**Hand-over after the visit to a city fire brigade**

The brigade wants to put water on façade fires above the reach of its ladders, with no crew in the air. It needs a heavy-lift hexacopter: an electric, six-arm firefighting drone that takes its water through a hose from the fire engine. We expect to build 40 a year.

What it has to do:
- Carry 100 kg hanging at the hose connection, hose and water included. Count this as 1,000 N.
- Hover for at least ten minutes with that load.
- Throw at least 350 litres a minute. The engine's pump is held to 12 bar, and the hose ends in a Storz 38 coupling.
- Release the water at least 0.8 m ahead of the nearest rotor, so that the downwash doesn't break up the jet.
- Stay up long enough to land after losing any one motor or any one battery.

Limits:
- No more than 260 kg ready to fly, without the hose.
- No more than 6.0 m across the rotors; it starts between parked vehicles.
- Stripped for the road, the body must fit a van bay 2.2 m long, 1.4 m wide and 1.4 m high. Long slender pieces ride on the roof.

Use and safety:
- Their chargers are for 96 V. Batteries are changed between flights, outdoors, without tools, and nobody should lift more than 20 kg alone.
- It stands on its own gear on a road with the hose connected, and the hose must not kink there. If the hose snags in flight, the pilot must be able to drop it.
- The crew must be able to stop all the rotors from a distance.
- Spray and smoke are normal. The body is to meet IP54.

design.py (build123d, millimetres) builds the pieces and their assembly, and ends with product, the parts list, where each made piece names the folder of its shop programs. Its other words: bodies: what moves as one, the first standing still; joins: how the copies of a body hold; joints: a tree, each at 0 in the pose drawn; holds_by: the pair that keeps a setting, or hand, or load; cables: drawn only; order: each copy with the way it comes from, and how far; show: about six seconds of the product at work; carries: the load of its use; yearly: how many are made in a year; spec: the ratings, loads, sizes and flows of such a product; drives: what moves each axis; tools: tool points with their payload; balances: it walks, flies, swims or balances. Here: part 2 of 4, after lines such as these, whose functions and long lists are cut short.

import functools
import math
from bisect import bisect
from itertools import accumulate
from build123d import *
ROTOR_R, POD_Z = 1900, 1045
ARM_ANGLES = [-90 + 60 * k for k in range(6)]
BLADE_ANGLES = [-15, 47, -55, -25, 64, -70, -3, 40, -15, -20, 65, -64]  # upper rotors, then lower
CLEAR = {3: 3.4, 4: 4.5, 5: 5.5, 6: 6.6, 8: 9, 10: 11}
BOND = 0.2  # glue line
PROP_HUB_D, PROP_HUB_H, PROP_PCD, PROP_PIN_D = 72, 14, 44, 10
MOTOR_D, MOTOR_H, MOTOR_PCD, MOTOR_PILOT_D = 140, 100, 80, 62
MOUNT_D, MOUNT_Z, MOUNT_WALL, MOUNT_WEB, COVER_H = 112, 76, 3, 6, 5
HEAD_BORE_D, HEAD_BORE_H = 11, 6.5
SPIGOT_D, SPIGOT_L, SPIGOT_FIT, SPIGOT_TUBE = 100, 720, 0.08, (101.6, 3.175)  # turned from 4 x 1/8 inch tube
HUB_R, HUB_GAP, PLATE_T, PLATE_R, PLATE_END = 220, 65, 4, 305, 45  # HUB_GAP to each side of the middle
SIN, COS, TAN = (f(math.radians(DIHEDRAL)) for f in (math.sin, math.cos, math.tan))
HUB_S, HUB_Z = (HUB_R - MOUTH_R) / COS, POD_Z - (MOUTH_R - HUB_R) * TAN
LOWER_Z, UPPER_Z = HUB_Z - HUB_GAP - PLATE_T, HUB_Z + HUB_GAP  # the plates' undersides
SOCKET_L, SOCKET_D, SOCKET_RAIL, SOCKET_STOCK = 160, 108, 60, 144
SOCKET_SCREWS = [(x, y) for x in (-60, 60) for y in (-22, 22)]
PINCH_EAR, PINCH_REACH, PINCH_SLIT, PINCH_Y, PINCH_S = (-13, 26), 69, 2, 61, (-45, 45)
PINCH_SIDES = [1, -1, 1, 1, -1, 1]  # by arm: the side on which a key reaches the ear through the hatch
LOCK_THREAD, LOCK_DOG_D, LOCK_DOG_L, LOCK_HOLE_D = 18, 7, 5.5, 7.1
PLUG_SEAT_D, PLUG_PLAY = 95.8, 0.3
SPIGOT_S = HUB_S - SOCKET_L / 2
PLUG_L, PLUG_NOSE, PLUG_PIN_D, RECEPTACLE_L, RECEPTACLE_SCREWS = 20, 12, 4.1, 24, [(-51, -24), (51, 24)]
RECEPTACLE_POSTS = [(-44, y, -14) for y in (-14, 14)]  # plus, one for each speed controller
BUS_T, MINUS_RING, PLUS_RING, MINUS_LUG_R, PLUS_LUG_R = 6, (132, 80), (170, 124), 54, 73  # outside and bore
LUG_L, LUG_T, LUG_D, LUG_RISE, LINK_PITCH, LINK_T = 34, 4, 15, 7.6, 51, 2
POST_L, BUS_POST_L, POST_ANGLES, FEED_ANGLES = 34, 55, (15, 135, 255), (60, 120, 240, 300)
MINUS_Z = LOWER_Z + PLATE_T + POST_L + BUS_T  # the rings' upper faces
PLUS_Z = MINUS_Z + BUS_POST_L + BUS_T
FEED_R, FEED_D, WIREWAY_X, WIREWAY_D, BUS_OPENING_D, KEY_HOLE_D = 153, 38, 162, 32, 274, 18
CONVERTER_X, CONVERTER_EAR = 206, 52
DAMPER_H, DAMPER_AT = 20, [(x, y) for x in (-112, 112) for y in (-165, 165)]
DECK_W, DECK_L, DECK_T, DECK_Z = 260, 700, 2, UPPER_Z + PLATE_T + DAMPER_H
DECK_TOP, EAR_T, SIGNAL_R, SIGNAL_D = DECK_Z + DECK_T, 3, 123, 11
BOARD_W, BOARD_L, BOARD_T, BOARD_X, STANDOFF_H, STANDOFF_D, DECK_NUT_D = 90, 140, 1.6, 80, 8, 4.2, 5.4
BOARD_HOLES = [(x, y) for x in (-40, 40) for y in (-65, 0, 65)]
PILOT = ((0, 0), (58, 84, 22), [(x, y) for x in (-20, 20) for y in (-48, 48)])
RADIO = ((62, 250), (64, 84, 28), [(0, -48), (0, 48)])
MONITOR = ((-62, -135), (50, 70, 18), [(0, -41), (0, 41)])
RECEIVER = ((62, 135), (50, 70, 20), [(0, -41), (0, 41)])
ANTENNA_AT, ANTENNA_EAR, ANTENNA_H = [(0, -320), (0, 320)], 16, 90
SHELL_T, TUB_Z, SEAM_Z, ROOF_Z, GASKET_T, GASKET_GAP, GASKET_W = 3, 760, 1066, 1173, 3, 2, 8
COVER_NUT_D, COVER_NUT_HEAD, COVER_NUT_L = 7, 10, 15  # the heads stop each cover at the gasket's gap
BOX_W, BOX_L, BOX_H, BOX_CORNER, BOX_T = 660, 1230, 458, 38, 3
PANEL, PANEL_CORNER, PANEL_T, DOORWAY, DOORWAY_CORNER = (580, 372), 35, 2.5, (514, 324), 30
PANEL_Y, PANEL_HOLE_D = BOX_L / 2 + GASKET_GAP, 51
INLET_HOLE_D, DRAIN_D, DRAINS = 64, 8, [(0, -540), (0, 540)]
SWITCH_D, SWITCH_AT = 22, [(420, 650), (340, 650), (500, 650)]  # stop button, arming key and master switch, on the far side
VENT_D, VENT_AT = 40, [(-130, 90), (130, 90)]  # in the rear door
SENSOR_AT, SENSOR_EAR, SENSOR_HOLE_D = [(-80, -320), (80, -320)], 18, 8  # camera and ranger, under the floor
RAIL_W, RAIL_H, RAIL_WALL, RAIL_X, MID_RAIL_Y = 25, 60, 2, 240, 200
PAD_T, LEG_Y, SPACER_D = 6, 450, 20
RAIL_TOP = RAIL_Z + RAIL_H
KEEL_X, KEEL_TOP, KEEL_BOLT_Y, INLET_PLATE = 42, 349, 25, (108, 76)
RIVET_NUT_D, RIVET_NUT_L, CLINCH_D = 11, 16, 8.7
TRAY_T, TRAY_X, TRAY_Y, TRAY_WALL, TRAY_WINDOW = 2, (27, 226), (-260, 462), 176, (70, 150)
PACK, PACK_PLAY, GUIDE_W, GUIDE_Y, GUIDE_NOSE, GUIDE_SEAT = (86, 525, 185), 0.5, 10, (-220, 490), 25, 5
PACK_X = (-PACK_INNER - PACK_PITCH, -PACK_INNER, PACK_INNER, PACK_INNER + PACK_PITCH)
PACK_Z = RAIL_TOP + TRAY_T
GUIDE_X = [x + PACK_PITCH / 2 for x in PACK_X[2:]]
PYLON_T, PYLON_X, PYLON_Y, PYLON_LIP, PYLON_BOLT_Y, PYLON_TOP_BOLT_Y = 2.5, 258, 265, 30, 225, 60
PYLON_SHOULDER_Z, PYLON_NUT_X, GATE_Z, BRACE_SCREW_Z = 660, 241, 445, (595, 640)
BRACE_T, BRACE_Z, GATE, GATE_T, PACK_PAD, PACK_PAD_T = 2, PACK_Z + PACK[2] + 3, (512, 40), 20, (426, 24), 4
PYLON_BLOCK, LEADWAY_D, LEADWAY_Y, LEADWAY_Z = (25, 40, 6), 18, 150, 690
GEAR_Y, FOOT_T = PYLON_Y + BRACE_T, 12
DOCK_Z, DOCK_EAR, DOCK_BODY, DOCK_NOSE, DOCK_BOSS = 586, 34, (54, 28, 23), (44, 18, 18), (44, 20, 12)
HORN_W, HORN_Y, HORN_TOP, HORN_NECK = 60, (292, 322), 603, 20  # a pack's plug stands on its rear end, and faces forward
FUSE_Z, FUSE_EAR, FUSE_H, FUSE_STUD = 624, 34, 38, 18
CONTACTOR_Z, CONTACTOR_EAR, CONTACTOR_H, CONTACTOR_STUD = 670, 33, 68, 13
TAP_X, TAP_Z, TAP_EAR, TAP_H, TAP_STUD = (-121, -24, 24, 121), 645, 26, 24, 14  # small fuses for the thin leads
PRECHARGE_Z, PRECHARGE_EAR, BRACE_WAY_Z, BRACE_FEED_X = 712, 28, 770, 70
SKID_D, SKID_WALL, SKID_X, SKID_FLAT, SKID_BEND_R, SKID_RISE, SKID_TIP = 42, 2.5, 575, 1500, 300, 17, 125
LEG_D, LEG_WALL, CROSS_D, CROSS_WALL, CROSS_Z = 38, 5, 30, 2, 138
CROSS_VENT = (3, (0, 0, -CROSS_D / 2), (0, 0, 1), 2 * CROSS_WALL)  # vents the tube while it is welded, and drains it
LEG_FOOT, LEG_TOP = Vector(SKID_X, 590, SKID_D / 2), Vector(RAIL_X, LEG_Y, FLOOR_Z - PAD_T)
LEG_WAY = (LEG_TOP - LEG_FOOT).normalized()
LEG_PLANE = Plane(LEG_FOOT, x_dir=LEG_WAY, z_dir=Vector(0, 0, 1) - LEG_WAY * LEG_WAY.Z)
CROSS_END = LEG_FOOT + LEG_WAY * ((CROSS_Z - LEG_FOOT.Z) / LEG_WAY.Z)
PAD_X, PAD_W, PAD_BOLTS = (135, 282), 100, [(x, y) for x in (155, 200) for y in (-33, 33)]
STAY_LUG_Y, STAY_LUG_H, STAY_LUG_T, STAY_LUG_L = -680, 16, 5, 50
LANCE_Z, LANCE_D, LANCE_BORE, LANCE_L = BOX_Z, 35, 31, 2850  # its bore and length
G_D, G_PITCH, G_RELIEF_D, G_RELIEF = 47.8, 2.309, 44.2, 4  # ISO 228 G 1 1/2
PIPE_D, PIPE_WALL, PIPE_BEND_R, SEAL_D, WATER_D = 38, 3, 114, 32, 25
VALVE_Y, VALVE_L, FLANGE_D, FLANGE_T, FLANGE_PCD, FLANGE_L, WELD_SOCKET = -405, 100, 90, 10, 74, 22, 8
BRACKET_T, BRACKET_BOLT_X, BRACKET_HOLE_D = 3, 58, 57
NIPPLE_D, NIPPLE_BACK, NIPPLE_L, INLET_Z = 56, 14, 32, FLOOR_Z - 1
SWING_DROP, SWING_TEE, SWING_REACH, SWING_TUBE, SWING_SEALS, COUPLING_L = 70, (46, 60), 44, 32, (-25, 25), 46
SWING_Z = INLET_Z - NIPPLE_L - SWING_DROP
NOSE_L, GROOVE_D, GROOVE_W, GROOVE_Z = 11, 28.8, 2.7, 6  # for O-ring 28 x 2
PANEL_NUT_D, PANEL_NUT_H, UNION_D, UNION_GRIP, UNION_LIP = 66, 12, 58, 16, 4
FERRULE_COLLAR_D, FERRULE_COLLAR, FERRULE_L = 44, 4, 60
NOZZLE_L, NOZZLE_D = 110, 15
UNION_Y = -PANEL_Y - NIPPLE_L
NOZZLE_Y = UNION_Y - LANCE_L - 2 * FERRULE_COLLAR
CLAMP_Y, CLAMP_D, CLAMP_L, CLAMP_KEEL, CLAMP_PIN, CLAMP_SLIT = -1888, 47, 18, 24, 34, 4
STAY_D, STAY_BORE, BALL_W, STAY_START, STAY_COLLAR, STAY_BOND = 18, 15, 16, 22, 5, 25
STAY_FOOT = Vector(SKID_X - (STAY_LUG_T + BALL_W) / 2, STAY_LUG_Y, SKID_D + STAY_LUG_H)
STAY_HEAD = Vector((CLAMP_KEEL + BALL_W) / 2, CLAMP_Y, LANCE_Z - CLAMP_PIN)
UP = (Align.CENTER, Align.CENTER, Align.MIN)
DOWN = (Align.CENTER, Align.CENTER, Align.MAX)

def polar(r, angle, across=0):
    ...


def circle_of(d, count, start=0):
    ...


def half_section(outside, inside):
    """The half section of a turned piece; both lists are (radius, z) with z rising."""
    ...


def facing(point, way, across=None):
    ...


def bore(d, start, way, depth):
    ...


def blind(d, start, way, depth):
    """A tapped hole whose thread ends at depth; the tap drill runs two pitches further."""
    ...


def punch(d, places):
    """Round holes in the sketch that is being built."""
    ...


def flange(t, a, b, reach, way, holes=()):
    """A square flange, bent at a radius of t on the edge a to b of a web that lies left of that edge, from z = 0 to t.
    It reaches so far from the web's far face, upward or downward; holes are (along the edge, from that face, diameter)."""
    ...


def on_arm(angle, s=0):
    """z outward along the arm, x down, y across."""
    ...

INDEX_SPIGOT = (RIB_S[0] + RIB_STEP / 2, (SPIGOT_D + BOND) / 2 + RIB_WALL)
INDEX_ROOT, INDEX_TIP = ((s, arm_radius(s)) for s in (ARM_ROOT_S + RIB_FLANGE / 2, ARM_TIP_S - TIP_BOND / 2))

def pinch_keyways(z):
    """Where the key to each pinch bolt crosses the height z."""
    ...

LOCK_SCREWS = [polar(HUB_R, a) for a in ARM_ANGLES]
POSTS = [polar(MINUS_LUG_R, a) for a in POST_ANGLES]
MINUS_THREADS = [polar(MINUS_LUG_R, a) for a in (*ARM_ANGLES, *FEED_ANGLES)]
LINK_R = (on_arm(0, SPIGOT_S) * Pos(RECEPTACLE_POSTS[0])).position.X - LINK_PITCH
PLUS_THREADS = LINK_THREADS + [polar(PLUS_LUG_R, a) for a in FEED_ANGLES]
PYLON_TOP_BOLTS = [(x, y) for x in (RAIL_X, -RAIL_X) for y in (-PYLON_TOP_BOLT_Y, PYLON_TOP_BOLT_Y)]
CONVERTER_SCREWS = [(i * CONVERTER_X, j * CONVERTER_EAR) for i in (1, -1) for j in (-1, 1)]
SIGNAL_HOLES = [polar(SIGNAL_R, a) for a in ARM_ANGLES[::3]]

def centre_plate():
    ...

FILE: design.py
def make_lower_plate():
    with BuildPart() as plate:
        with BuildSketch():
            add(centre_plate())
            punch(64, [(0, 0)])
            punch(CLEAR[5], POSTS)
            punch(FEED_D, [polar(FEED_R, a) for a in FEED_ANGLES])
            punch(CLEAR[8], PYLON_TOP_BOLTS)
        extrude(amount=PLATE_T)
    return plate.part


def make_upper_plate():
    """With the deck off, every screw of the bus is reached through its opening."""
    with BuildPart() as plate:
        with BuildSketch():
            add(centre_plate())
            punch(BUS_OPENING_D, [(0, 0)])
            punch(CLEAR[10], LOCK_SCREWS)
            punch(KEY_HOLE_D, pinch_keyways(UPPER_Z + PLATE_T / 2))
            punch(4, DAMPER_AT + CONVERTER_SCREWS)
        extrude(amount=PLATE_T)
    return plate.part


def make_busbar():
    """The minus ring."""
    with BuildPart() as ring:
        with BuildSketch():
            Circle(MINUS_RING[0] / 2)
            punch(MINUS_RING[1], [(0, 0)])
            punch(CLEAR[5], POSTS)
            punch(6, MINUS_THREADS)
        extrude(amount=BUS_T)
    return ring.part


def make_plus_busbar():
    """It stands on three ears, and a key reaches the minus ring's screws through its bore."""
    with BuildPart() as ring:
        with BuildSketch():
            Circle(PLUS_RING[0] / 2)
            punch(PLUS_RING[1], [(0, 0)])
            with PolarLocations(MINUS_LUG_R + 5, len(POSTS), POST_ANGLES[0]):
                SlotCenterToCenter(10, 14)
            punch(CLEAR[5], POSTS)
            punch(6, PLUS_THREADS)
        extrude(amount=BUS_T)
    return ring.part


MODULE_SCREWS = [(x + u, y + v) for (x, y), _, screws in (PILOT, RADIO, MONITOR, RECEIVER) for u, v in screws] + [(x + k * ANTENNA_EAR, y) for x, y in ANTENNA_AT for k in (-1, 1)]
BOARD_POSTS = [(i * BOARD_X + x, y) for i in (-1, 1) for x, y in BOARD_HOLES]


def make_deck():
    w, l = DECK_W / 2, DECK_L / 2
    with BuildPart() as deck:
        with BuildSketch() as outline:
            Polygon((w, -190), (w, 190), (w - 30, l - 40), (35, l), (-35, l), (30 - w, l - 40), (-w, 190), (-w, -190), (-35, -l), (35, -l), align=None)
            fillet(outline.vertices(), 20)
            punch(KEY_HOLE_D, [(x, y) for x, y in pinch_keyways(DECK_Z) + LOCK_SCREWS if abs(x) < w])
            punch(50, [(-62, 115), (62, -115)])
            punch(SIGNAL_D, SIGNAL_HOLES)
            punch(CLEAR[4], DAMPER_AT)
            punch(STANDOFF_D, BOARD_POSTS)
            punch(DECK_NUT_D, MODULE_SCREWS)
        extrude(amount=DECK_T)
    return deck.part


def make_hub_board():
    with BuildPart() as board:
        with BuildSketch():
            Rectangle(BOARD_W, BOARD_L)
            punch(3.2, BOARD_HOLES)
        extrude(amount=BOARD_T)
    return board.part


def make_safety_board():
    return make_hub_board()


# ================================================================ bought electrics
PLUG_LEADS, PLUG_SIGNALS, RECEPTACLE_MINUS = [(x, y) for x in (-14, 14) for y in (-14, 14)], [(-9, -27), (-9, 27)], 9
PLUG_THREAD, PLUG_PIN_TOP = ((PLUG_SEAT_D - PLUG_PLAY) / 2, 36), SPIGOT_D / 2 - 0.5


def plug_key(grow):
    return Face(Wire.make_polygon([(-28 - grow, -20 - grow), (28 + grow, -20 - grow), (28 + grow, 10 + grow), (18 + grow, 20 + grow), (-28 - grow, 20 + grow)]))


def make_arm_plug():
    with BuildPart() as plug:
        Cylinder((PLUG_SEAT_D - PLUG_PLAY) / 2, PLUG_L, align=UP)
        extrude(plug_key(0), amount=PLUG_NOSE, dir=(0, 0, -1))
        add([bore(4, (0, j * PLUG_THREAD[1], PLUG_L / 2), (0, j, 0), 20) for j in (-1, 1)], mode=Mode.SUBTRACT)
    return plug.part


def make_arm_receptacle():
    with BuildPart() as receptacle:
        Box(112, SOCKET_RAIL, 4, align=DOWN)
        Box(80, 52, RECEPTACLE_L, align=DOWN)
        add([bore(14, post, (1, 0, 0), 10) for post in RECEPTACLE_POSTS])
        add([bore(6, post, (1, 0, 0), 10) for post in RECEPTACLE_POSTS], mode=Mode.SUBTRACT)
        extrude(plug_key(0.2), amount=PLUG_NOSE + 0.5, dir=(0, 0, -1), mode=Mode.SUBTRACT)
        with Locations(*RECEPTACLE_SCREWS):
            Hole(CLEAR[4] / 2)
    return receptacle.part


def make_lug():
    with BuildPart() as lug:
        with BuildSketch():
            with Locations((4, 0)):
                RectangleRounded(24, 14, 3)
            punch(6.4, [(0, 0)])
        extrude(amount=LUG_T)
        add(bore(LUG_D, (13, 0, LUG_RISE), (1, 0, 0), LUG_L - 13))
    return lug.part


def make_controller_fuse():
    """It bridges from the plus ring to a receptacle's post; its outer blade is set to the dihedral."""
    post = (on_arm(0, SPIGOT_S) * Pos(RECEPTACLE_POSTS[0])).position
    with BuildPart() as fuse:
        with BuildSketch(Plane.XY, Plane((LINK_PITCH, 0, post.Z - PLUS_Z), x_dir=(-COS, 0, -SIN), z_dir=(-SIN, 0, COS))):
            with Locations((8, 0)):
                SlotOverall(32, 16)
            punch(6.4, [(0, 0)])
        extrude(amount=LINK_T)
        with Locations((LINK_PITCH / 2, 0, LINK_T)):
            Box(24, 19, 11)
    return fuse.part


def make_insulator():
    with BuildPart() as post:
        Cylinder(7, POST_L, align=UP)
        add([bore(5, (0, 0, 0), (0, 0, 1), 12), bore(5, (0, 0, POST_L), (0, 0, -1), 12)], mode=Mode.SUBTRACT)
    return post.part


def make_bus_post():
    with BuildPart() as post:
        Cylinder(6, BUS_POST_L, align=UP)
        Cylinder(2.5, 14, align=DOWN)
        add(bore(5, (0, 0, BUS_POST_L), (0, 0, -1), 12), mode=Mode.SUBTRACT)
    return post.part


def make_contactor():
    with BuildPart() as contactor:
        with BuildSketch():
            SlotOverall(2 * CONTACTOR_EAR + 14, 18, rotation=90)
        extrude(amount=-FOOT_T)
        Cylinder(26, CONTACTOR_H - 14, align=DOWN)
        with Locations((-CONTACTOR_STUD, 0), (CONTACTOR_STUD, 0)):
            Cylinder(6.5, CONTACTOR_H, align=DOWN)
        with Locations((0, -CONTACTOR_EAR), (0, CONTACTOR_EAR)):
            Hole(CLEAR[4] / 2)
    return contactor.part


def fuse_holder(ear, wide, high, stud, stud_d):
    with BuildPart() as fuse:
        Box(2 * ear + 12, wide, FOOT_T, align=DOWN)
        Box(2 * stud - stud_d - 3, wide - 6, high - 6, align=DOWN)
        with Locations((-stud, 0), (stud, 0)):
            Cylinder(stud_d / 2, high, align=DOWN)
        with Locations((-ear, 0), (ear, 0)):
            Hole(CLEAR[4] / 2)
    return fuse.part


def make_fuse():
    return fuse_holder(FUSE_EAR, 28, FUSE_H, FUSE_STUD, 13)


def make_tap_fuse():
    return fuse_holder(TAP_EAR, 14, TAP_H, TAP_STUD, 6)


def make_precharge_unit():
    with BuildPart() as unit:
        Box(56, 2 * PRECHARGE_EAR - 12, 30, align=DOWN)
        Box(20, 2 * PRECHARGE_EAR + 12, FOOT_T, align=DOWN)
        with Locations((0, -PRECHARGE_EAR), (0, PRECHARGE_EAR)):
            Hole(CLEAR[4] / 2)
    return unit.part


def module_case(size, screws):
    """A cased module with an ear at each end."""
    with BuildPart() as case:
        with BuildSketch():
            RectangleRounded(size[0], size[1], 4)
        extrude(amount=size[2])
        with BuildSketch():
            RectangleRounded(size[0] - 6, size[1] + 24, 3)
            punch(CLEAR[4], screws)
        extrude(amount=EAR_T)
    return case.part


CONVERTER = (50, 2 * CONVERTER_EAR - 12, 24)


def make_converter():
    with BuildPart() as converter:
        add(module_case(CONVERTER, [(0, -CONVERTER_EAR), (0, CONVERTER_EAR)]))
        with Locations((0, 0, CONVERTER[2])), GridLocations(0, 10, 1, 5):
            Box(CONVERTER[0], 5, 10, mode=Mode.SUBTRACT)
    return converter.part


def make_flight_controller():
    return module_case(*PILOT[1:])


def make_power_monitor():
    return module_case(*MONITOR[1:])


def make_stop_receiver():
    with BuildPart() as receiver:
        add(module_case(*RECEIVER[1:]))
        with Locations((-18, 28, 0)):
            Cylinder(4, 100, align=UP)
    return receiver.part


def make_radio():
    with BuildPart() as radio:
        add(module_case(*RADIO[1:]))
        with BuildSketch(Plane.XY.offset(RADIO[1][2])):
            Circle(20)
            Circle(8, mode=Mode.SUBTRACT)
            with PolarLocations(14, 7):
                Rectangle(16, 2, rotation=25, mode=Mode.SUBTRACT)
        extrude(amount=-6, mode=Mode.SUBTRACT)
        with Locations((-22, 32, 0), (22, 32, 0)):
            Cylinder(4, 110, align=UP)
    return radio.part


def make_antenna():
    with BuildPart() as antenna:
        with BuildSketch():
            SlotOverall(2 * ANTENNA_EAR + 14, 18)
            punch(CLEAR[4], [(-ANTENNA_EAR, 0), (ANTENNA_EAR, 0)])
        extrude(amount=EAR_T)
        revolve(half_section([(6, 0), (6, ANTENNA_H - 45), (11, ANTENNA_H - 42), (11, ANTENNA_H - 4), (8, ANTENNA_H)], [(0, 0), (0, ANTENNA_H)]), Axis.Z)
    return antenna.part


def make_damper():
    with BuildPart() as damper:
        revolve(half_section([(2, -6), (2, 0), (10, 0), (10, 3), (8, DAMPER_H / 2), (10, DAMPER_H - 3), (10, DAMPER_H)], [(0, -6), (0, DAMPER_H - 8), (2, DAMPER_H - 8), (2, DAMPER_H)]), Axis.Z)
    return damper.part


def make_battery():
    """It slides in from the rear, and its horn closes on the plug in the last 16."""
    w, l, h = PACK
    neck, top, (face, back) = h - HORN_NECK, HORN_TOP - PACK_Z, HORN_Y
    with BuildPart() as pack:
        Box(w, l, h, align=UP)
        chamfer(pack.edges(), 3)
        with BuildSketch(Plane.YZ):
            Polygon((l / 2 - 10, neck), (back, neck), (back, top), (face, top), (face, h), (l / 2 - 10, h), align=None)
        extrude(amount=HORN_W / 2, both=True)
        with Locations((0, face, DOCK_Z - PACK_Z)):
            Box(DOCK_NOSE[0] + 0.6, 2 * DOCK_NOSE[2], DOCK_NOSE[1] + 0.6, mode=Mode.SUBTRACT)
        with BuildSketch(Plane.XY.offset(h - 75)):
            with Locations((0, l / 2)):
                RectangleRounded(w - 6, 64, 8)
                RectangleRounded(w - 22, 48, 4, mode=Mode.SUBTRACT)
        extrude(amount=16)
    return pack.part


def make_battery_plug():
    """It has no latch: the gate keeps the pack on it."""
    with BuildPart() as plug:
        Box(2 * DOCK_EAR + 12, DOCK_BODY[1], FOOT_T, align=DOWN)
        Box(*DOCK_BODY, align=DOWN)
        with Locations((0, 0, -DOCK_BODY[2])):
            Box(*DOCK_NOSE, align=DOWN)
        chamfer(plug.edges().group_by(Axis.Z)[0], 3)
        with BuildSketch():
            RectangleRounded(*DOCK_BOSS[:2], 3)
        extrude(amount=DOCK_BOSS[2])
        with Locations((-DOCK_EAR, 0), (DOCK_EAR, 0)):
            Hole(CLEAR[4] / 2)
    return plug.part


def make_camera():
    with BuildPart() as camera:
        Box(64, 76, 54, align=DOWN)
        fillet(camera.edges().filter_by(Axis.Y), 8)
        add([bore(26, (-14, 0, -28), (0, -1, 0), 48), bore(18, (16, 0, -28), (0, -1, 0), 43)])
        with Locations((0, -SENSOR_EAR), (0, SENSOR_EAR)):
            Hole(2.5, 12)
    return camera.part


def make_ranger():
    with BuildPart() as ranger:
        Box(48, 52, 40, align=DOWN)
        add([bore(16, (x, 0, -24), (0, -1, 0), 32) for x in (-11, 11)])
        with Locations((0, -SENSOR_EAR), (0, SENSOR_EAR)):
            Hole(2.5, 12)
    return ranger.part


def make_stop_button():
    with BuildPart() as button:
        revolve(half_section([(SWITCH_D / 2, -30), (SWITCH_D / 2, 0), (15, 0), (15, 8), (9, 8), (9, 14), (20, 16), (20, 21), (12, 25)], [(0, -30), (0, 25)]), Axis.Z)
    return button.part


def make_arming_key():
    with BuildPart() as key:
        revolve(half_section([(SWITCH_D / 2, -30), (SWITCH_D / 2, 0), (15, 0), (13, 6)], [(0, -30), (0, 6)]), Axis.Z)
        Box(3, 18, 24, align=UP)
    return key.part


def make_master_switch():
    with BuildPart() as switch:
        revolve(half_section([(SWITCH_D / 2, -30), (SWITCH_D / 2, 0), (15, 0), (15, 10)], [(0, -30), (0, 10)]), Axis.Z)
        with BuildSketch(Plane.XY.offset(10)):
            SlotOverall(36, 9)
        extrude(amount=14)
    return switch.part


# ================================================================ box frame
def rail(w, h, length):
    """Rectangular tube along x, its top at z = 0."""
    with BuildPart() as tube:
        with BuildSketch(Plane.YZ):
            with Locations((0, -h / 2)):
                RectangleRounded(w, h, RAIL_WALL + 0.5)
                RectangleRounded(w - 2 * RAIL_WALL, h - 2 * RAIL_WALL, 0.5, mode=Mode.SUBTRACT)
        extrude(amount=length / 2, both=True)
    return tube.part


# height, length, then the holes on top: diameter and places
GUIDE_PILOTS = (2.8, [i * x for i in (-1, 1) for x in GUIDE_X])
LONG_RAIL = (RAIL_H, 2 * LEG_Y + RAIL_W + 20, (RIVET_NUT_D, (-PYLON_BOLT_Y, PYLON_BOLT_Y)))
END_RAIL = (RAIL_H, 2 * RAIL_X - RAIL_W, (RIVET_NUT_D, (-BRACKET_BOLT_X, BRACKET_BOLT_X)), GUIDE_PILOTS)
MID_RAIL = (RAIL_H, 2 * RAIL_X - RAIL_W, GUIDE_PILOTS)
KEEL = (RAIL_W, 2 * MID_RAIL_Y - RAIL_W, (RIVET_NUT_D, (-KEEL_BOLT_Y, KEEL_BOLT_Y)))


def drilled_rail(h, length, *holes):
    with BuildPart() as tube:
        add(rail(RAIL_W, h, length))
        for d, places in holes:
            with Locations(*[(x, 0) for x in places]):
                Hole(d / 2, 2 * RAIL_WALL)
    return tube.part


def make_long_rail():
    return drilled_rail(*LONG_RAIL)


def make_end_rail():
    return drilled_rail(*END_RAIL)


def make_mid_rail():
    return drilled_rail(*MID_RAIL)


def make_keel():
    return drilled_rail(*KEEL)


def leg_plate(outer):
    with BuildPart() as plate:
        with BuildSketch():
            with Locations(((PAD_X[0] + outer) / 2, 0)):
                RectangleRounded(outer - PAD_X[0], PAD_W, 10)
            punch(CLEAR[8], PAD_BOLTS)
        extrude(amount=PAD_T)
    return plate.part


def make_corner_plate():
    return leg_plate(RAIL_X + RAIL_W / 2 + 3)


def make_leg_pad():
    with BuildPart() as pad:
        add(leg_plate(PAD_X[1]))
        with Locations((LEG_TOP.X, 0)):
            Hole(3)  # vents the leg while it is welded
    return pad.part


def make_leg_spacer():
    """It lies in the box's floor, so that the leg bolts clamp metal on metal."""
    with BuildPart() as spacer:
        Cylinder(SPACER_D / 2, BOX_T, align=UP)
        Hole(CLEAR[8] / 2)
    return spacer.part


# Folded pieces are drawn with the web in x, y; a flange is (from, to, reach, way, holes).
PYLON_FOOT, PYLON_HEAD, PYLON_SIDE = RAIL_TOP + 2 * PYLON_T, LOWER_Z - 2 * PYLON_T, PYLON_Y - 2 * PYLON_T
PYLON_NUTS_Z, PYLON_KNEE = (GATE_Z, *BRACE_SCREW_Z), RAIL_TOP + 40
PYLON_FLANGES = [
    ((-245, PYLON_FOOT), (245, PYLON_FOOT), PYLON_LIP, 1, [(245 + k * PYLON_BOLT_Y, PYLON_X - RAIL_X, CLEAR[8]) for k in (-1, 1)]),
    ((90, PYLON_HEAD), (-90, PYLON_HEAD), PYLON_LIP, 1, [(90 + k * PYLON_TOP_BOLT_Y, PYLON_X - RAIL_X, CLEAR[8]) for k in (-1, 1)]),
    ((PYLON_SIDE, PYLON_KNEE), (PYLON_SIDE, PYLON_SHOULDER_Z), PYLON_LIP, 1, [(z - PYLON_KNEE, PYLON_X - PYLON_NUT_X, CLINCH_D) for z in PYLON_NUTS_Z]),
    ((-PYLON_SIDE, PYLON_SHOULDER_Z), (-PYLON_SIDE, PYLON_KNEE), PYLON_LIP, 1, [(PYLON_SHOULDER_Z - z, PYLON_X - PYLON_NUT_X, CLINCH_D) for z in PYLON_NUTS_Z])]


def both_sides(right):
    return right + [(-x, y) for x, y in right[::-1]]


def pylon_web():
    with BuildSketch() as web:
        Polygon(*both_sides([(245, PYLON_FOOT), (245, PYLON_KNEE), (PYLON_SIDE, PYLON_KNEE), (PYLON_SIDE, PYLON_SHOULDER_Z), (245, PYLON_SHOULDER_Z), (90, PYLON_HEAD - 15), (90, PYLON_HEAD)]), align=None)
        with BuildSketch(mode=Mode.SUBTRACT) as windows:
            Polygon((-150, 420), (150, 420), (0, 730), align=None)
            fillet(windows.vertices(), 25)
        punch(LEADWAY_D, [(-LEADWAY_Y, LEADWAY_Z), (LEADWAY_Y, LEADWAY_Z)])
    return web.sketch


def make_pylon():
    with BuildPart() as pylon:
        extrude(pylon_web(), amount=PYLON_T)
        add([flange(PYLON_T, *f) for f in PYLON_FLANGES])
    return pylon.part


def make_pylon_block():
    """Lies in the pylon's bend and brings a bolt's pull to the web, so that the flange doesn't lift."""
    with BuildPart() as block:
        with BuildSketch():
            RectangleRounded(*PYLON_BLOCK[:2], 3)
            punch(CLEAR[8], [(0, 0)])
        extrude(amount=PYLON_BLOCK[2])
    return block.part


BRACE_FOOT, BRACE_HEAD = BRACE_Z + 2 * BRACE_T, LOWER_Z - 2 * BRACE_T
BRACE_FLANGES = [((-215, BRACE_FOOT), (215, BRACE_FOOT), 30, -1, []),
                 ((45, BRACE_HEAD), (-45, BRACE_HEAD), 30, 1, [(45 + y, HUB_R + x - PYLON_Y, CLEAR[6]) for x, y in SOCKET_SCREWS[2:]])]


GEAR_SCREWS = ([(x + k * ear, z) for ear, z in ((DOCK_EAR, DOCK_Z), (FUSE_EAR, FUSE_Z), (CONTACTOR_EAR, CONTACTOR_Z)) for x in PACK_X for k in (-1, 1)]
               + [(x, TAP_Z + k * TAP_EAR) for x in (*TAP_X, 0) for k in (-1, 1)] + [(k * PRECHARGE_EAR, PRECHARGE_Z) for k in (-1, 1)])


def brace_outline():
    """Stiffens the pylons sideways; its lower flange holds the batteries down."""
    with BuildSketch() as web:
        Polygon(*both_sides([(215, BRACE_FOOT), (215, BRACE_FOOT + 12), (GATE[0] / 2, BRACE_FOOT + 18), (GATE[0] / 2, PYLON_SHOULDER_Z), (45, BRACE_HEAD - 15), (45, BRACE_HEAD)]), align=None)
        punch(CLEAR[6], [(i * PYLON_NUT_X, z) for i in (-1, 1) for z in BRACE_SCREW_Z])
    return web.sketch


def brace_web():
    with BuildSketch() as web:
        add(brace_outline())
        with BuildSketch(mode=Mode.SUBTRACT) as window:
            Polygon((-250, 595), (250, 595), (0, 810), align=None)
            fillet(window.vertices(), 25)
    return web.sketch


def rear_brace_web():
    with BuildSketch() as web:
        add(brace_outline())
        with Locations(*[(x, DOCK_Z) for x in PACK_X]):
            RectangleRounded(DOCK_BOSS[0] + 1, DOCK_BOSS[1] + 1, 3, mode=Mode.SUBTRACT)
        punch(DECK_NUT_D, GEAR_SCREWS)
        punch(FEED_D, [(i * BRACE_FEED_X, BRACE_WAY_Z) for i in (-1, 1)])
        punch(LEADWAY_D, [(0, BRACE_WAY_Z)])
    return web.sketch


def folded_brace(web):
    with BuildPart() as brace:
        extrude(web, amount=BRACE_T)
        add([flange(BRACE_T, *f) for f in BRACE_FLANGES])
    return brace.part


def make_brace():
    return folded_brace(brace_web())


def make_rear_brace():
    return folded_brace(rear_brace_web())


GUIDE_SCREW_Y = (-MID_RAIL_Y, MID_RAIL_Y, LEG_Y)
TRAY_EDGE, GUIDE_SCREWS = TRAY_X[0] + 2 * TRAY_T, [(x, y) for x in GUIDE_X for y in GUIDE_SCREW_Y]
TRAY_FLANGES = [((TRAY_EDGE, -TRAY_Y[0]), (TRAY_EDGE, TRAY_Y[0]), TRAY_WALL, 1, [])]


def tray_web():
    """Its wall parts the batteries from the water line; its tail carries them to the door, with a window over the leg's nuts."""
    with BuildSketch() as web:
        with Locations((TRAY_EDGE, TRAY_Y[0])):
            Rectangle(TRAY_X[1] - TRAY_EDGE, -2 * TRAY_Y[0], align=Align.MIN)
        with Locations((TRAY_EDGE + 2 * TRAY_T, 0)):
            Rectangle(TRAY_X[1] - TRAY_EDGE - 2 * TRAY_T, TRAY_Y[1], align=Align.MIN)
        with Locations(*[(x, 0) for x in PACK_X[2:]]):
            SlotOverall(330, 50, rotation=90, mode=Mode.SUBTRACT)
        with Locations((PACK_X[3] + 5, LEG_Y - 20)):
            RectangleRounded(*TRAY_WINDOW, 8, align=(Align.CENTER, Align.MAX), mode=Mode.SUBTRACT)
        punch(4, GUIDE_SCREWS)
    return web.sketch


def make_battery_tray():
    with BuildPart() as tray:
        extrude(tray_web(), amount=TRAY_T)
        add([flange(TRAY_T, *f) for f in TRAY_FLANGES])
    return tray.part


def make_battery_tray_b():
    return mirror(make_battery_tray(), Plane.YZ)


def guide_outline():
    """Its pointed nose leads a pack in."""
    with BuildSketch() as outline:
        Polygon(*both_sides([(GUIDE_W / 2, GUIDE_Y[0]), (GUIDE_W / 2, GUIDE_Y[1] - GUIDE_NOSE), (1.5, GUIDE_Y[1])]), align=None)
    return outline.sketch


def make_battery_guide():
    with BuildPart() as guide:
        extrude(guide_outline(), amount=GUIDE_W)
        with Locations(*[(0, y, GUIDE_W) for y in GUIDE_SCREW_Y]):
            CounterBoreHole(1.9, 3.5, GUIDE_W - GUIDE_SEAT)
    return guide.part


def make_battery_gate():
    """A tube across the packs' ends; the screws' heads or shoulders pass its outer wall and clamp the inner one."""
    with BuildPart() as gate:
        add(rail(GATE[1], GATE_T, GATE[0]))
        with Locations((-PYLON_NUT_X, 0), (PYLON_NUT_X, 0)):
            CounterBoreHole(CLEAR[6] / 2, HEAD_BORE_D / 2, 2 * RAIL_WALL)
    return gate.part


def make_battery_pad():
    """On gates and braces; it takes up the packs' tolerance, and keeps them from rattling."""
    with BuildPart() as pad:
        with BuildSketch():
            RectangleRounded(*PACK_PAD, 5)
        extrude(amount=PACK_PAD_T)
    return pad.part


# ================================================================ landing gear
def skid_path():
    """The centre line, in x and z; the skid is turned to lie along y."""
    half = SKID_FLAT / 2
    bend = lambda i, a: Vector(i * (half + polar(SKID_BEND_R, a)[1]), 0, SKID_BEND_R - polar(SKID_BEND_R, a)[0])
    tip = lambda i: bend(i, SKID_RISE) + Vector(i * polar(SKID_TIP, SKID_RISE)[0], 0, polar(SKID_TIP, SKID_RISE)[1])
    return Wire([Edge.make_line(tip(-1), bend(-1, SKID_RISE)), Edge.make_three_point_arc(*(bend(-1, SKID_RISE * k) for k in (1, 0.5, 0))), Edge.make_line(bend(-1, 0), bend(1, 0)),
                 Edge.make_three_point_arc(*(bend(1, SKID_RISE * k) for k in (0, 0.5, 1))), Edge.make_line(bend(1, SKID_RISE), tip(1))])


def tube_section(d, wall, plane):
    return plane * Face(Wire.make_circle(d / 2), [Wire.make_circle(d / 2 - wall)])


def make_skid():
    path = skid_path()
    with BuildPart() as skid:
        sweep(tube_section(SKID_D, SKID_WALL, Plane(path @ 0, z_dir=path % 0)), path)
    return skid.part


PLUG_R = SKID_D / 2 - SKID_WALL - 0.1
SKID_PLUG_SECTION = ([(PLUG_R - 1, -14), (PLUG_R, -13), (PLUG_R, 0), (SKID_D / 2, 0), (SKID_D / 2, 3), (SKID_D / 2 - 3, 6)], [(0, -14), (0, 6)])


def make_skid_plug():
    with BuildPart() as plug:
        revolve(half_section(*SKID_PLUG_SECTION), Axis.Z)
    return plug.part


LEG_L = (LEG_TOP - LEG_FOOT).length
LEG_COPE = Vector(LEG_PLANE.x_dir.Y, LEG_PLANE.y_dir.Y, LEG_PLANE.z_dir.Y)  # the skid's axis, seen from the leg


def make_leg_a():
    with BuildPart() as leg:
        extrude(tube_section(LEG_D, LEG_WALL, Plane.YZ), amount=LEG_L + LEG_D)
        split(bisect_by=Plane((LEG_L, 0, 0), z_dir=(LEG_WAY.Z, 0, LEG_PLANE.z_dir.Z)), keep=Keep.BOTTOM)
        add(bore(SKID_D, LEG_COPE * -50, LEG_COPE, 100), mode=Mode.SUBTRACT)
    return leg.part


def make_leg_b():
    return mirror(make_leg_a(), Plane.XZ)


CROSS_COPES = [(Vector(i * CROSS_END.X, 0, 0), Vector(i * LEG_WAY.X, LEG_WAY.Y, LEG_WAY.Z)) for i in (-1, 1)]


def make_cross_tube():
    with BuildPart() as tube:
        extrude(tube_section(CROSS_D, CROSS_WALL, Plane.YZ), amount=CROSS_END.X, both=True)
        add([bore(LEG_D, end - way * 60, way, 120) for end, way in CROSS_COPES], mode=Mode.SUBTRACT)
        add(bore(*CROSS_VENT), mode=Mode.SUBTRACT)
    return tube.part


def make_stay_lug():
    with BuildPart() as lug:
        with BuildSketch() as outline:
            Polygon(*both_sides([(STAY_LUG_L / 2, 0), (STAY_LUG_L / 2, 4), (10, STAY_LUG_H + 11)]), align=None)
            fillet(outline.vertices().group_by(Axis.Y)[-1], 8)
            punch(CLEAR[6], [(0, STAY_LUG_H)])
        extrude(amount=STAY_LUG_T)
    return lug.part


# ================================================================ water line
FEED_START, FEED_END = INLET_Z + NIPPLE_BACK - WELD_SOCKET, VALVE_Y + VALVE_L / 2 + FLANGE_L - WELD_SOCKET
OUTLET_START = VALVE_Y - VALVE_L / 2 - FLANGE_L + WELD_SOCKET
OUTLET_L = OUTLET_START + PANEL_Y - NIPPLE_BACK + WELD_SOCKET
FLANGE_BOLTS, SOCKET_R = circle_of(FLANGE_PCD, 4, 45), PIPE_D / 2 + 0.1
INLET_BOLTS = [(x, y) for x in (-KEEL_X, KEEL_X) for y in (-KEEL_BOLT_Y, KEEL_BOLT_Y)]

def make_feed_pipe():
    knee = LANCE_Z - PIPE_BEND_R
    with BuildPart() as pipe:
        with BuildLine() as path:
            riser = Line((0, 0, FEED_START), (0, 0, knee))
            bend = TangentArc(riser @ 1, (0, -PIPE_BEND_R, LANCE_Z), tangent=(0, 0, 1))
            Line(bend @ 1, (0, FEED_END, LANCE_Z))
        sweep(tube_section(PIPE_D, PIPE_WALL, Plane.XY.offset(FEED_START)), path.wire())
    return pipe.part


def make_outlet_pipe():
    with BuildPart() as pipe:
        extrude(tube_section(PIPE_D, PIPE_WALL, Plane.XY), amount=OUTLET_L)
    return pipe.part


def make_inlet_plate():
    with BuildPart() as plate:
        with BuildSketch():
            RectangleRounded(*INLET_PLATE, 8)
            punch(PIPE_D + 0.4, [(0, 0)])
            punch(CLEAR[8], INLET_BOLTS)
        extrude(amount=PAD_T)
    return plate.part


FLANGE_SECTION = ([(FLANGE_D / 2, 0), (FLANGE_D / 2, FLANGE_T), (SOCKET_R + 4, FLANGE_T), (SOCKET_R + 4, FLANGE_L)],
                  [(SEAL_D / 2 + 0.8, 0), (SEAL_D / 2, 2), (SEAL_D / 2, FLANGE_L - WELD_SOCKET), (SOCKET_R, FLANGE_L - WELD_SOCKET), (SOCKET_R, FLANGE_L)])
NIPPLE_SECTION = ([(SOCKET_R + 4, -NIPPLE_BACK), (SOCKET_R + 4, -5), (NIPPLE_D / 2, -5), (NIPPLE_D / 2, 0), (G_RELIEF_D / 2, 0), (G_RELIEF_D / 2, G_RELIEF), (G_D / 2, G_RELIEF), (G_D / 2, NIPPLE_L - 1.8), (G_RELIEF_D / 2, NIPPLE_L)],
                  [(SOCKET_R, -NIPPLE_BACK), (SOCKET_R, WELD_SOCKET - NIPPLE_BACK), (SEAL_D / 2, WELD_SOCKET - NIPPLE_BACK), (SEAL_D / 2, NIPPLE_L - 2), (SEAL_D / 2 + 0.8, NIPPLE_L)])
NOSE = [(SEAL_D / 2 - 0.6, -NOSE_L), (SEAL_D / 2 - 0.05, 1 - NOSE_L), (SEAL_D / 2 - 0.05, -GROOVE_Z - GROOVE_W / 2), (GROOVE_D / 2, -GROOVE_Z - GROOVE_W / 2),
        (GROOVE_D / 2, GROOVE_W / 2 - GROOVE_Z), (SEAL_D / 2 - 0.05, GROOVE_W / 2 - GROOVE_Z), (SEAL_D / 2 - 0.05, 0)]
FERRULE_END = FERRULE_COLLAR + FERRULE_L
FERRULE_SECTION = (NOSE + [(FERRULE_COLLAR_D / 2, 0), (FERRULE_COLLAR_D / 2, FERRULE_COLLAR), ((LANCE_BORE - BOND) / 2, FERRULE_COLLAR), ((LANCE_BORE - BOND) / 2, FERRULE_END - 1), ((LANCE_BORE - BOND) / 2 - 1, FERRULE_END)],
                   [(WATER_D / 2, -NOSE_L), (WATER_D / 2, FERRULE_END)])
UNION_END = FERRULE_COLLAR + UNION_LIP
UNION_SECTION = ([(UNION_D / 2, -UNION_GRIP), (UNION_D / 2, UNION_END - 3), (UNION_D / 2 - 3, UNION_END)],
                 [(G_D / 2, -UNION_GRIP), (G_D / 2, FERRULE_COLLAR - G_RELIEF), (G_D / 2 + 0.4, FERRULE_COLLAR - G_RELIEF), (G_D / 2 + 0.4, FERRULE_COLLAR), (LANCE_D / 2 + 0.5, FERRULE_COLLAR), (LANCE_D / 2 + 0.5, UNION_END)])
PANEL_NUT_SECTION = ([(PANEL_NUT_D / 2, 0), (PANEL_NUT_D / 2, PANEL_NUT_H - 3), (PANEL_NUT_D / 2 - 3, PANEL_NUT_H)], [(G_D / 2, 0), (G_D / 2, PANEL_NUT_H)])
NOZZLE_THREAD = UNION_GRIP + 2
NOZZLE_SECTION = ([(G_RELIEF_D / 2, 0), (G_D / 2, 1.8), (G_D / 2, NOZZLE_THREAD), (G_RELIEF_D / 2, NOZZLE_THREAD), (G_RELIEF_D / 2, NOZZLE_THREAD + G_RELIEF), (25, NOZZLE_THREAD + G_RELIEF), (25, 34), (13, NOZZLE_L - 10), (13, NOZZLE_L)],
                  [(SEAL_D / 2 + 0.8, 0), (SEAL_D / 2, 2), (SEAL_D / 2, NOSE_L + 1), (WATER_D / 2, NOSE_L + 1), (NOZZLE_D / 2, 55), (NOZZLE_D / 2, NOZZLE_L)])


def make_pipe_flange():
    with BuildPart() as pipe_flange:
        revolve(half_section(*FLANGE_SECTION), Axis.Z)
        with Locations(*FLANGE_BOLTS):
            Hole(CLEAR[6] / 2)
    return pipe_flange.part


def make_nipple():
    with BuildPart() as nipple:
        revolve(half_section(*NIPPLE_SECTION), Axis.Z)
    return nipple.part


def make_lance_ferrule():
    with BuildPart() as ferrule:
        revolve(half_section(*FERRULE_SECTION), Axis.Z)
    return ferrule.part


def make_union_nut():
    with BuildPart() as nut:
        revolve(half_section(*UNION_SECTION), Axis.Z)
    return nut.part


def make_panel_nut():
    with BuildPart() as nut:
        revolve(half_section(*PANEL_NUT_SECTION), Axis.Z)
    return nut.part


def make_nozzle():
    with BuildPart() as nozzle:
        revolve(half_section(*NOZZLE_SECTION), Axis.Z)
    return nozzle.part


BRACKET_Y, BRACKET_FOOT = VALVE_Y - VALVE_L / 2 - FLANGE_T, RAIL_TOP + 2 * BRACKET_T - LANCE_Z
BRACKET_FLANGES = [((-75, BRACKET_FOOT), (75, BRACKET_FOOT), 32, -1, [(75 + k * BRACKET_BOLT_X, BRACKET_T - BRACKET_Y - LEG_Y, CLEAR[8]) for k in (-1, 1)])]


def bracket_web():
    with BuildSketch() as web:
        Polygon(*both_sides([(75, BRACKET_FOOT), (75, BRACKET_FOOT + 20), (42, 45)]), align=None)
        fillet(web.vertices().group_by(Axis.Y)[-1], 20)
        punch(BRACKET_HOLE_D, [(0, 0)])
        punch(CLEAR[6], FLANGE_BOLTS)
    return web.sketch


def make_valve_bracket():
    with BuildPart() as bracket:
        extrude(bracket_web(), amount=BRACKET_T)
        add([flange(BRACKET_T, *f) for f in BRACKET_FLANGES])
    return bracket.part


BALL_D, STEM_D, ACTUATOR_X = 44, 10, (55, 150)


def make_valve_body():
    half = VALVE_L / 2
    end = [(r, z - half) for r, z in NOSE] + [(FLANGE_D / 2, -half), (FLANGE_D / 2, 14 - half), (29, 14 - half)]
    with BuildPart() as valve:
        revolve(half_section(end + [(r, -z) for r, z in end[::-1]], [(WATER_D / 2, -half - NOSE_L), (WATER_D / 2, half + NOSE_L)]), Axis.Z)
        add(bore(30, (20, 0, 0), (1, 0, 0), ACTUATOR_X[0] - 20))
        with BuildSketch(Plane.YZ.offset(ACTUATOR_X[0])):
            RectangleRounded(72, 70, 10)
        extrude(amount=ACTUATOR_X[1] - ACTUATOR_X[0])
        Sphere(BALL_D / 2 + 0.05, rotation=(0, 90, 0), mode=Mode.SUBTRACT)
        add(bore(STEM_D + 0.1, (0, 0, 0), (1, 0, 0), ACTUATOR_X[0] + 20), mode=Mode.SUBTRACT)
        add([bore(6, (x, y, k * half), (0, 0, -k), 14) for x, y in FLANGE_BOLTS for k in (-1, 1)], mode=Mode.SUBTRACT)
    return valve.part


def make_valve_ball():
    """It stands shut."""
    with BuildPart() as ball:
        Sphere(BALL_D / 2, rotation=(0, 90, 0))
        add(bore(STEM_D, (0, 0, 0), (1, 0, 0), ACTUATOR_X[0] + 19.9))
        Cylinder(WATER_D / 2, 2 * BALL_D, rotation=(90, 0, 0), mode=Mode.SUBTRACT)
    return ball.part


def make_swivel_yoke():
    """Screws on the inlet, and brings the water to both ends of the tee. Its nose seals in the nipple's bore at any angle,
    so it is turned until the pivot lies across the aircraft, and locked there by a nut. The origin is the pivot"""
    half, high = SWING_TEE[1] / 2, SWING_DROP - 18
    with BuildLine(Plane.XZ) as path:
        Line((10 - half, 0), (-half, 0))
        ThreePointArc((-half, 0), (-half - high / 2, high / 2), (-half, high))
        Line((-half, high), (half, high))
        ThreePointArc((half, high), (half + high / 2, high / 2), (half, 0))
        Line((half, 0), (half - 10, 0))
    tube, water = (Solid.sweep(Plane.YZ.offset(10 - half) * Face(Wire.make_circle(d / 2)), path.wire()) for d in (SWING_TUBE, WATER_D))
    with BuildPart() as yoke:
        add(tube)
        add(bore(UNION_D, (0, 0, high - 18), (0, 0, 1), 36 + UNION_GRIP))
        add(water, mode=Mode.SUBTRACT)
        with BuildSketch(*(Plane.YZ.offset(x) for x in SWING_SEALS)):
            Circle(SWING_TUBE / 2 + 1)
            Circle(GROOVE_D / 2, mode=Mode.SUBTRACT)
        extrude(amount=GROOVE_W / 2, both=True, mode=Mode.SUBTRACT)
        add([bore(SEAL_D, (0, 0, high - 14), (0, 0, 1), 28), bore(G_D, (0, 0, SWING_DROP), (0, 0, 1), UNION_GRIP)], mode=Mode.SUBTRACT)
        revolve(half_section([(r, SWING_DROP - z) for r, z in NOSE[::-1]], [(0, SWING_DROP), (0, SWING_DROP + NOSE_L)]), Axis.Z)
        add(bore(WATER_D, (0, 0, high), (0, 0, 1), SWING_DROP), mode=Mode.SUBTRACT)
    return yoke.part


def make_swivel_tee():
    """It hangs plumb in flight, and swings astern when the hose lies on the ground"""
    d, length = SWING_TEE
    with BuildPart() as tee:
        Cylinder(d / 2, length - 0.2, rotation=(0, 90, 0))
        revolve(half_section([(G_D / 2, -SWING_REACH), (G_D / 2, -d / 2 - 2), (d / 2 - 3, -d / 2 - 2), (d / 2 - 3, 0)], [(0, -SWING_REACH), (0, 0)]), Axis.Z)
        Cylinder(SWING_TUBE / 2 + 0.05, length, rotation=(0, 90, 0), mode=Mode.SUBTRACT)
        Cylinder(SEAL_D / 2 - 1, SWING_REACH, align=DOWN, mode=Mode.SUBTRACT)
    return tee.part


def make_swivel_seal():
    with BuildPart() as seal:
        Torus(GROOVE_D / 2 + 1, 1)
    return seal.part


RELEASE_AT = (56, 0, 16)


def make_hose_coupling():
    """Storz 38, 51 between its lugs; a solenoid at its side drops the hose if it snags"""
    with BuildPart() as coupling:
        revolve(half_section([(29, -16), (29, 12), (25, 12), (25, 26), (39, 30), (39, COUPLING_L)], [(G_D / 2, -16), (G_D / 2, 0), (SEAL_D / 2, 0), (SEAL_D / 2, COUPLING_L)]), Axis.Z)
        with Locations((-29.5, 0, COUPLING_L), (29.5, 0, COUPLING_L)):
            Box(8, 16, 10, align=UP)
        add(bore(26, RELEASE_AT, (-1, 0, 0), 36))
    return coupling.part


def make_lance():
    with BuildPart() as lance:
        extrude(tube_section(LANCE_D, (LANCE_D - LANCE_BORE) / 2, Plane.XY), amount=LANCE_L)
    return lance.part


def clamp_outline():
    with BuildSketch() as outline:
        Circle(CLAMP_D / 2)
        RectangleRounded(CLAMP_KEEL, CLAMP_PIN + 12, 3, align=(Align.CENTER, Align.MAX))
        fillet([v for v in outline.vertices() if -CLAMP_D / 2 < v.Y < -5], 5)
    return outline.sketch


def make_lance_clamp():
    """A slit collar: the bolt that carries both stays draws it shut."""
    with BuildPart() as clamp:
        extrude(clamp_outline(), amount=CLAMP_L)
        Hole(LANCE_D / 2)
        Box(CLAMP_SLIT, 2 * CLAMP_PIN, 2 * CLAMP_L, align=(Align.CENTER, Align.MAX, Align.CENTER), mode=Mode.SUBTRACT)
        add(bore(CLEAR[6], (-CLAMP_KEEL, -CLAMP_PIN, CLAMP_L / 2), (1, 0, 0), 2 * CLAMP_KEEL), mode=Mode.SUBTRACT)
    return clamp.part


STAY_SPAN = (STAY_HEAD - STAY_FOOT).length
STAY_L = STAY_SPAN - 2 * (STAY_START + STAY_COLLAR)
STAY_SKEW = math.degrees(math.asin((STAY_FOOT.X - STAY_HEAD.X) / STAY_SPAN))
STAY_END_SECTION = ([(STAY_D / 2 - 2, 0), (STAY_D / 2, 2), (STAY_D / 2, STAY_COLLAR), ((STAY_BORE - BOND) / 2, STAY_COLLAR), ((STAY_BORE - BOND) / 2, STAY_COLLAR + STAY_BOND - 0.6), ((STAY_BORE - BOND) / 2 - 0.6, STAY_COLLAR + STAY_BOND)],
                    [(0, 0), (0, STAY_COLLAR + STAY_BOND)])


def make_stay():
    with BuildPart() as stay:
        extrude(tube_section(STAY_D, (STAY_D - STAY_BORE) / 2, Plane.XY), amount=STAY_L)
    return stay.part


def make_stay_end():
    with BuildPart() as end:
        revolve(half_section(*STAY_END_SECTION), Axis.Z)
        add(blind(6, (0, 0, 0), (0, 0, 1), 17), mode=Mode.SUBTRACT)
    return end.part


def make_rod_end():
    pin = Vector(polar(1, STAY_SKEW)[0], 0, polar(1, STAY_SKEW)[1])
    with BuildPart() as rod_end:
        Cylinder(10, 6.5, rotation=(0, 90, 0))
        Cylinder(3, 36, align=UP)
        add(bore(10, pin * (-BALL_W / 2), pin, BALL_W))
        add(bore(6.05, pin * -BALL_W, pin, 2 * BALL_W), mode=Mode.SUBTRACT)
    return rod_end.part


# ================================================================ standard parts
def hex_key(d, top, depth):
    return Solid.extrude(Face(Wire.make_polygon([(x, y, top) for x, y in circle_of(d / math.cos(math.pi / 6), 6)])), (0, 0, -depth))


@functools.cache
def make_cap_screw(d, length):
    """ISO 4762"""
    head, key = {4: (7, 3), 5: (8.5, 4), 6: (10, 5), 8: (13, 6), 10: (16, 8)}[d]
    with BuildPart() as screw:
        Cylinder(d / 2, length, align=DOWN)
        Cylinder(head / 2, d, align=UP)
        add(hex_key(key, d, 0.55 * d), mode=Mode.SUBTRACT)
    return screw.part


@functools.cache
def make_button_screw(d, length):
    """ISO 7380"""
    head, high, key = {3: (5.7, 1.65, 2), 4: (7.6, 2.2, 2.5), 5: (9.5, 2.75, 3), 6: (10.5, 3.3, 4)}[d]
    with BuildPart() as screw:
        revolve(half_section([(d / 2, -length), (d / 2, 0), (head / 2, 0), (head * 0.45, high * 0.4), (head * 0.22, high)], [(0, -length), (0, high)]), Axis.Z)
        add(hex_key(key, high, 0.6 * high), mode=Mode.SUBTRACT)
    return screw.part


def make_set_screw():
    """ISO 4026 M4 x 10"""
    with BuildPart() as screw:
        Cylinder(2, 10, align=DOWN)
        add(hex_key(2, 0, 2.5), mode=Mode.SUBTRACT)
    return screw.part


def make_lock_screw():
    """Its dog point stands in the spigot, and keeps the arm from turning or sliding out."""
    with BuildPart() as screw:
        add(make_cap_screw(10, LOCK_THREAD))
        Cylinder(LOCK_DOG_D / 2, LOCK_THREAD + LOCK_DOG_L, align=DOWN)
        chamfer(screw.edges().sort_by(Axis.Z)[0], 1)
    return screw.part


def make_thumb_screw(d, length, shoulder, head):
    with BuildPart() as screw:
        revolve(half_section([(d / 2, -length), (d / 2, 0), (5, 0), (5, shoulder), (head / 2, shoulder), (head / 2, shoulder + 8), (head / 2 - 1, shoulder + 9)], [(0, -length), (0, shoulder + 9)]), Axis.Z)
    return screw.part


def make_spring_pin(d, length):
    """ISO 8752, its slit left out"""
    with BuildPart() as pin:
        revolve(half_section([(0.44 * d, -length), (d / 2, 0.2 * d - length), (d / 2, 0)], [(0.3 * d, -length), (0.3 * d, 0)]), Axis.Z)
    return pin.part


def make_relief_vent():
    """A sprung cap over a membrane."""
    r = VENT_D / 2
    with BuildPart() as vent:
        revolve(half_section([(r, -14), (r, 0), (r + 6, 0), (r + 6, 9), (r + 3, 12)], [(r - 3, -14), (r - 3, 6), (0, 6), (0, 12)]), Axis.Z)
    return vent.part


def make_tapping_screw():
    with BuildPart() as screw:
        revolve(half_section([(0.35, -13), (1.75, -10.2), (1.75, 0), (3.3, 0), (3.3, 1.7), (2.25, 2.9)], [(0, -13), (0, 2.9)]), Axis.Z)
    return screw.part


@functools.cache
def make_nut(d, flats, high):
    with BuildPart() as nut:
        with BuildSketch():
            RegularPolygon(flats / 2, 6, major_radius=False)
            punch(d, [(0, 0)])
        extrude(amount=high)
    return nut.part


def make_sleeve_nut(d, outside):
    """A round nut of the given outside: rivet nut, clinch nut or stand-off."""
    with BuildPart() as nut:
        revolve(half_section(outside, [(d / 2, outside[0][1]), (d / 2, outside[-1][1])]), Axis.Z)
    return nut.part


def upset(d, wall, length):
    """A rivet nut's shank, with the bulge that it forms behind the wall."""
    return [(d / 2, -length), (d / 2, -wall - 1.7), (d / 2 + 1.2, -wall - 1.3), (d / 2 + 1.2, -wall - 0.1), (d / 2, -wall - 0.1), (d / 2, 0)]


def make_cover_nut(wall=BOX_T, gap=GASKET_GAP):
    with BuildPart() as nut:
        revolve(half_section([*upset(COVER_NUT_D, wall, COVER_NUT_L), (COVER_NUT_HEAD / 2, 0), (COVER_NUT_HEAD / 2, gap)],
                             [(0, -COVER_NUT_L), (0, 1 - COVER_NUT_L), (2.5, 1 - COVER_NUT_L), (2.5, gap)]), Axis.Z)
    return nut.part


def make_drain_valve():
    r = DRAIN_D / 2
    with BuildPart() as valve:
        revolve(half_section([(1, -10), (r, -1.5), (r + 2, -1.5), (r + 2, 0), (r, 0), (r, BOX_T), (r + 2, BOX_T), (r + 1, BOX_T + 1)], [(0, -10), (0, -9), (r - 1.5, -1.5), (r - 1.5, BOX_T + 1)]), Axis.Z)
    return valve.part


def make_grommet(hole, sheet, wall=2, bead=1.8):
    """bead: the lip that goes through the hole; a push-in type for a small hole in thick plate has a slight one."""
    r = hole / 2
    with BuildPart() as grommet:
        revolve(half_section([(r + bead - 1, -1.5), (r + bead, 0), (r, 0), (r, sheet), (r + 1.8, sheet), (r + 0.8, sheet + 1.5)], [(r - wall, -1.5), (r - wall, sheet + 1.5)]), Axis.Z)
    return grommet.part


def make_o_ring():
    with BuildPart() as ring:
        Torus(15, 1)
    return ring.part


# ================================================================ places
def upright(places, z):
    return [Pos(x, y, z) for x, y in places]


def hanging(places, z):
    return [Pos(x, y, z) * FLIP for x, y in places]


def ahead(y, x=0, z=LANCE_Z):
    return facing((x, y, z), (0, -1, 0), (1, 0, 0))


def astern(y, x=0, z=LANCE_Z):
    return facing((x, y, z), (0, 1, 0), (1, 0, 0))


def on_brace(x, z, turn=0):
    return ahead(GEAR_Y, x, z) * Rot(0, 0, turn)


FLIP, ENDS = Rot(180, 0, 0), (Location(), Rot(0, 0, 180))
PODS = [Rot(0, 0, a) * Pos(ROTOR_R, 0, POD_Z) for a in ARM_ANGLES]
HALVES = PODS + [pod * FLIP for pod in PODS]
MOTORS = [half * Pos(0, 0, MOUNT_Z) for half in HALVES]
ROTORS = [Pos(half.position) * Rot(0, 0, a) * (FLIP if k > 5 else Location()) * Pos(0, 0, MOUNT_Z) for k, (half, a) in enumerate(zip(HALVES, BLADE_ANGLES))]
PROPS = [Pos((rotor * Pos(0, 0, MOTOR_H + PROP_HUB_H / 2)).position) * Rot(0, 0, a) for rotor, a in zip(ROTORS, BLADE_ANGLES)]
RECEPTACLES = [on_arm(a, SPIGOT_S) for a in ARM_ANGLES]
PINCH_BOLTS = [on_arm(a, HUB_S + s) * facing((PINCH_EAR[0], side * PINCH_Y, 0), (-1, 0, 0)) for a, side in zip(ARM_ANGLES, PINCH_SIDES) for s in PINCH_S]
INDEX_PINS = [on_arm(a, s) * facing((r - 0.05, 0, 0), (1, 0, 0)) for a in ARM_ANGLES for s, r in (INDEX_SPIGOT, INDEX_ROOT, INDEX_TIP)]
LUGS = [Rot(0, 0, a) * Pos(MINUS_LUG_R, 0, MINUS_Z) for a in (*ARM_ANGLES, *FEED_ANGLES)] + [Rot(0, 0, a) * Pos(PLUS_LUG_R, 0, PLUS_Z) for a in FEED_ANGLES]
LINKS = [Rot(0, 0, a) * Pos(LINK_R, y, PLUS_Z) for a in ARM_ANGLES for _, y, _ in RECEPTACLE_POSTS]
POST_SCREWS = [at * facing((x - LINK_T, y, z), (-1, 0, 0)) for at in RECEPTACLES for x, y, z in RECEPTACLE_POSTS]
REAR_DOOR = ENDS[1] * ahead(-PANEL_Y)
VENTS = [REAR_DOOR * Pos(x, z, PANEL_T) for x, z in VENT_AT]
INLET_MOUTH = Pos(0, 0, INLET_Z - NIPPLE_L)
COUPLING = Pos(0, 0, SWING_Z - SWING_REACH) * FLIP
BRACE_SCREWS = [polar(HUB_R + x, a, y) for a in ARM_ANGLES[::3] for x, y in SOCKET_SCREWS[2:]]
CORNERS = [end * Pos(0, j * LEG_Y, 0) for end in ENDS for j in (1, -1)]
PYLON_BOLTS = [(x, y) for x in (RAIL_X, -RAIL_X) for y in (-PYLON_BOLT_Y, PYLON_BOLT_Y)]
BRACKET_BOLTS = [(-BRACKET_BOLT_X, -LEG_Y), (BRACKET_BOLT_X, -LEG_Y)]
MIRRORED = lambda v, i=1, j=1: Vector(i * v.X, j * v.Y, v.Z)
FRONT_LEG = facing(MIRRORED(LEG_FOOT, j=-1), MIRRORED(LEG_PLANE.z_dir, j=-1), MIRRORED(LEG_WAY, j=-1))
SKIDS = [Pos(i * SKID_X, 0, SKID_D / 2) * Rot(0, 0, 90) for i in (1, -1)]
SKID_ENDS = [skid * facing(skid_path() @ k, (skid_path() % k) * (2 * k - 1)) for skid in SKIDS for k in (0, 1)]
VALVE_ENDS = [ahead(VALVE_Y - VALVE_L / 2), astern(VALVE_Y + VALVE_L / 2)]
UNIONS = [ahead(UNION_Y), astern(NOZZLE_Y)]
SWITCHES = [facing((BOX_W / 2, y, z), (1, 0, 0)) for y, z in SWITCH_AT]


def stay_eye(i, start, end, side):
    """z along the stay from this end; x toward its pin."""
    way, pin = MIRRORED(end - start, i).normalized(), Vector(i * side, 0, 0)
    return facing(MIRRORED(start, i), way, pin - way * way.dot(pin))


STAY_EYES = [eye for i in (1, -1) for eye in (stay_eye(i, STAY_FOOT, STAY_HEAD, -1), stay_eye(i, STAY_HEAD, STAY_FOOT, 1))]
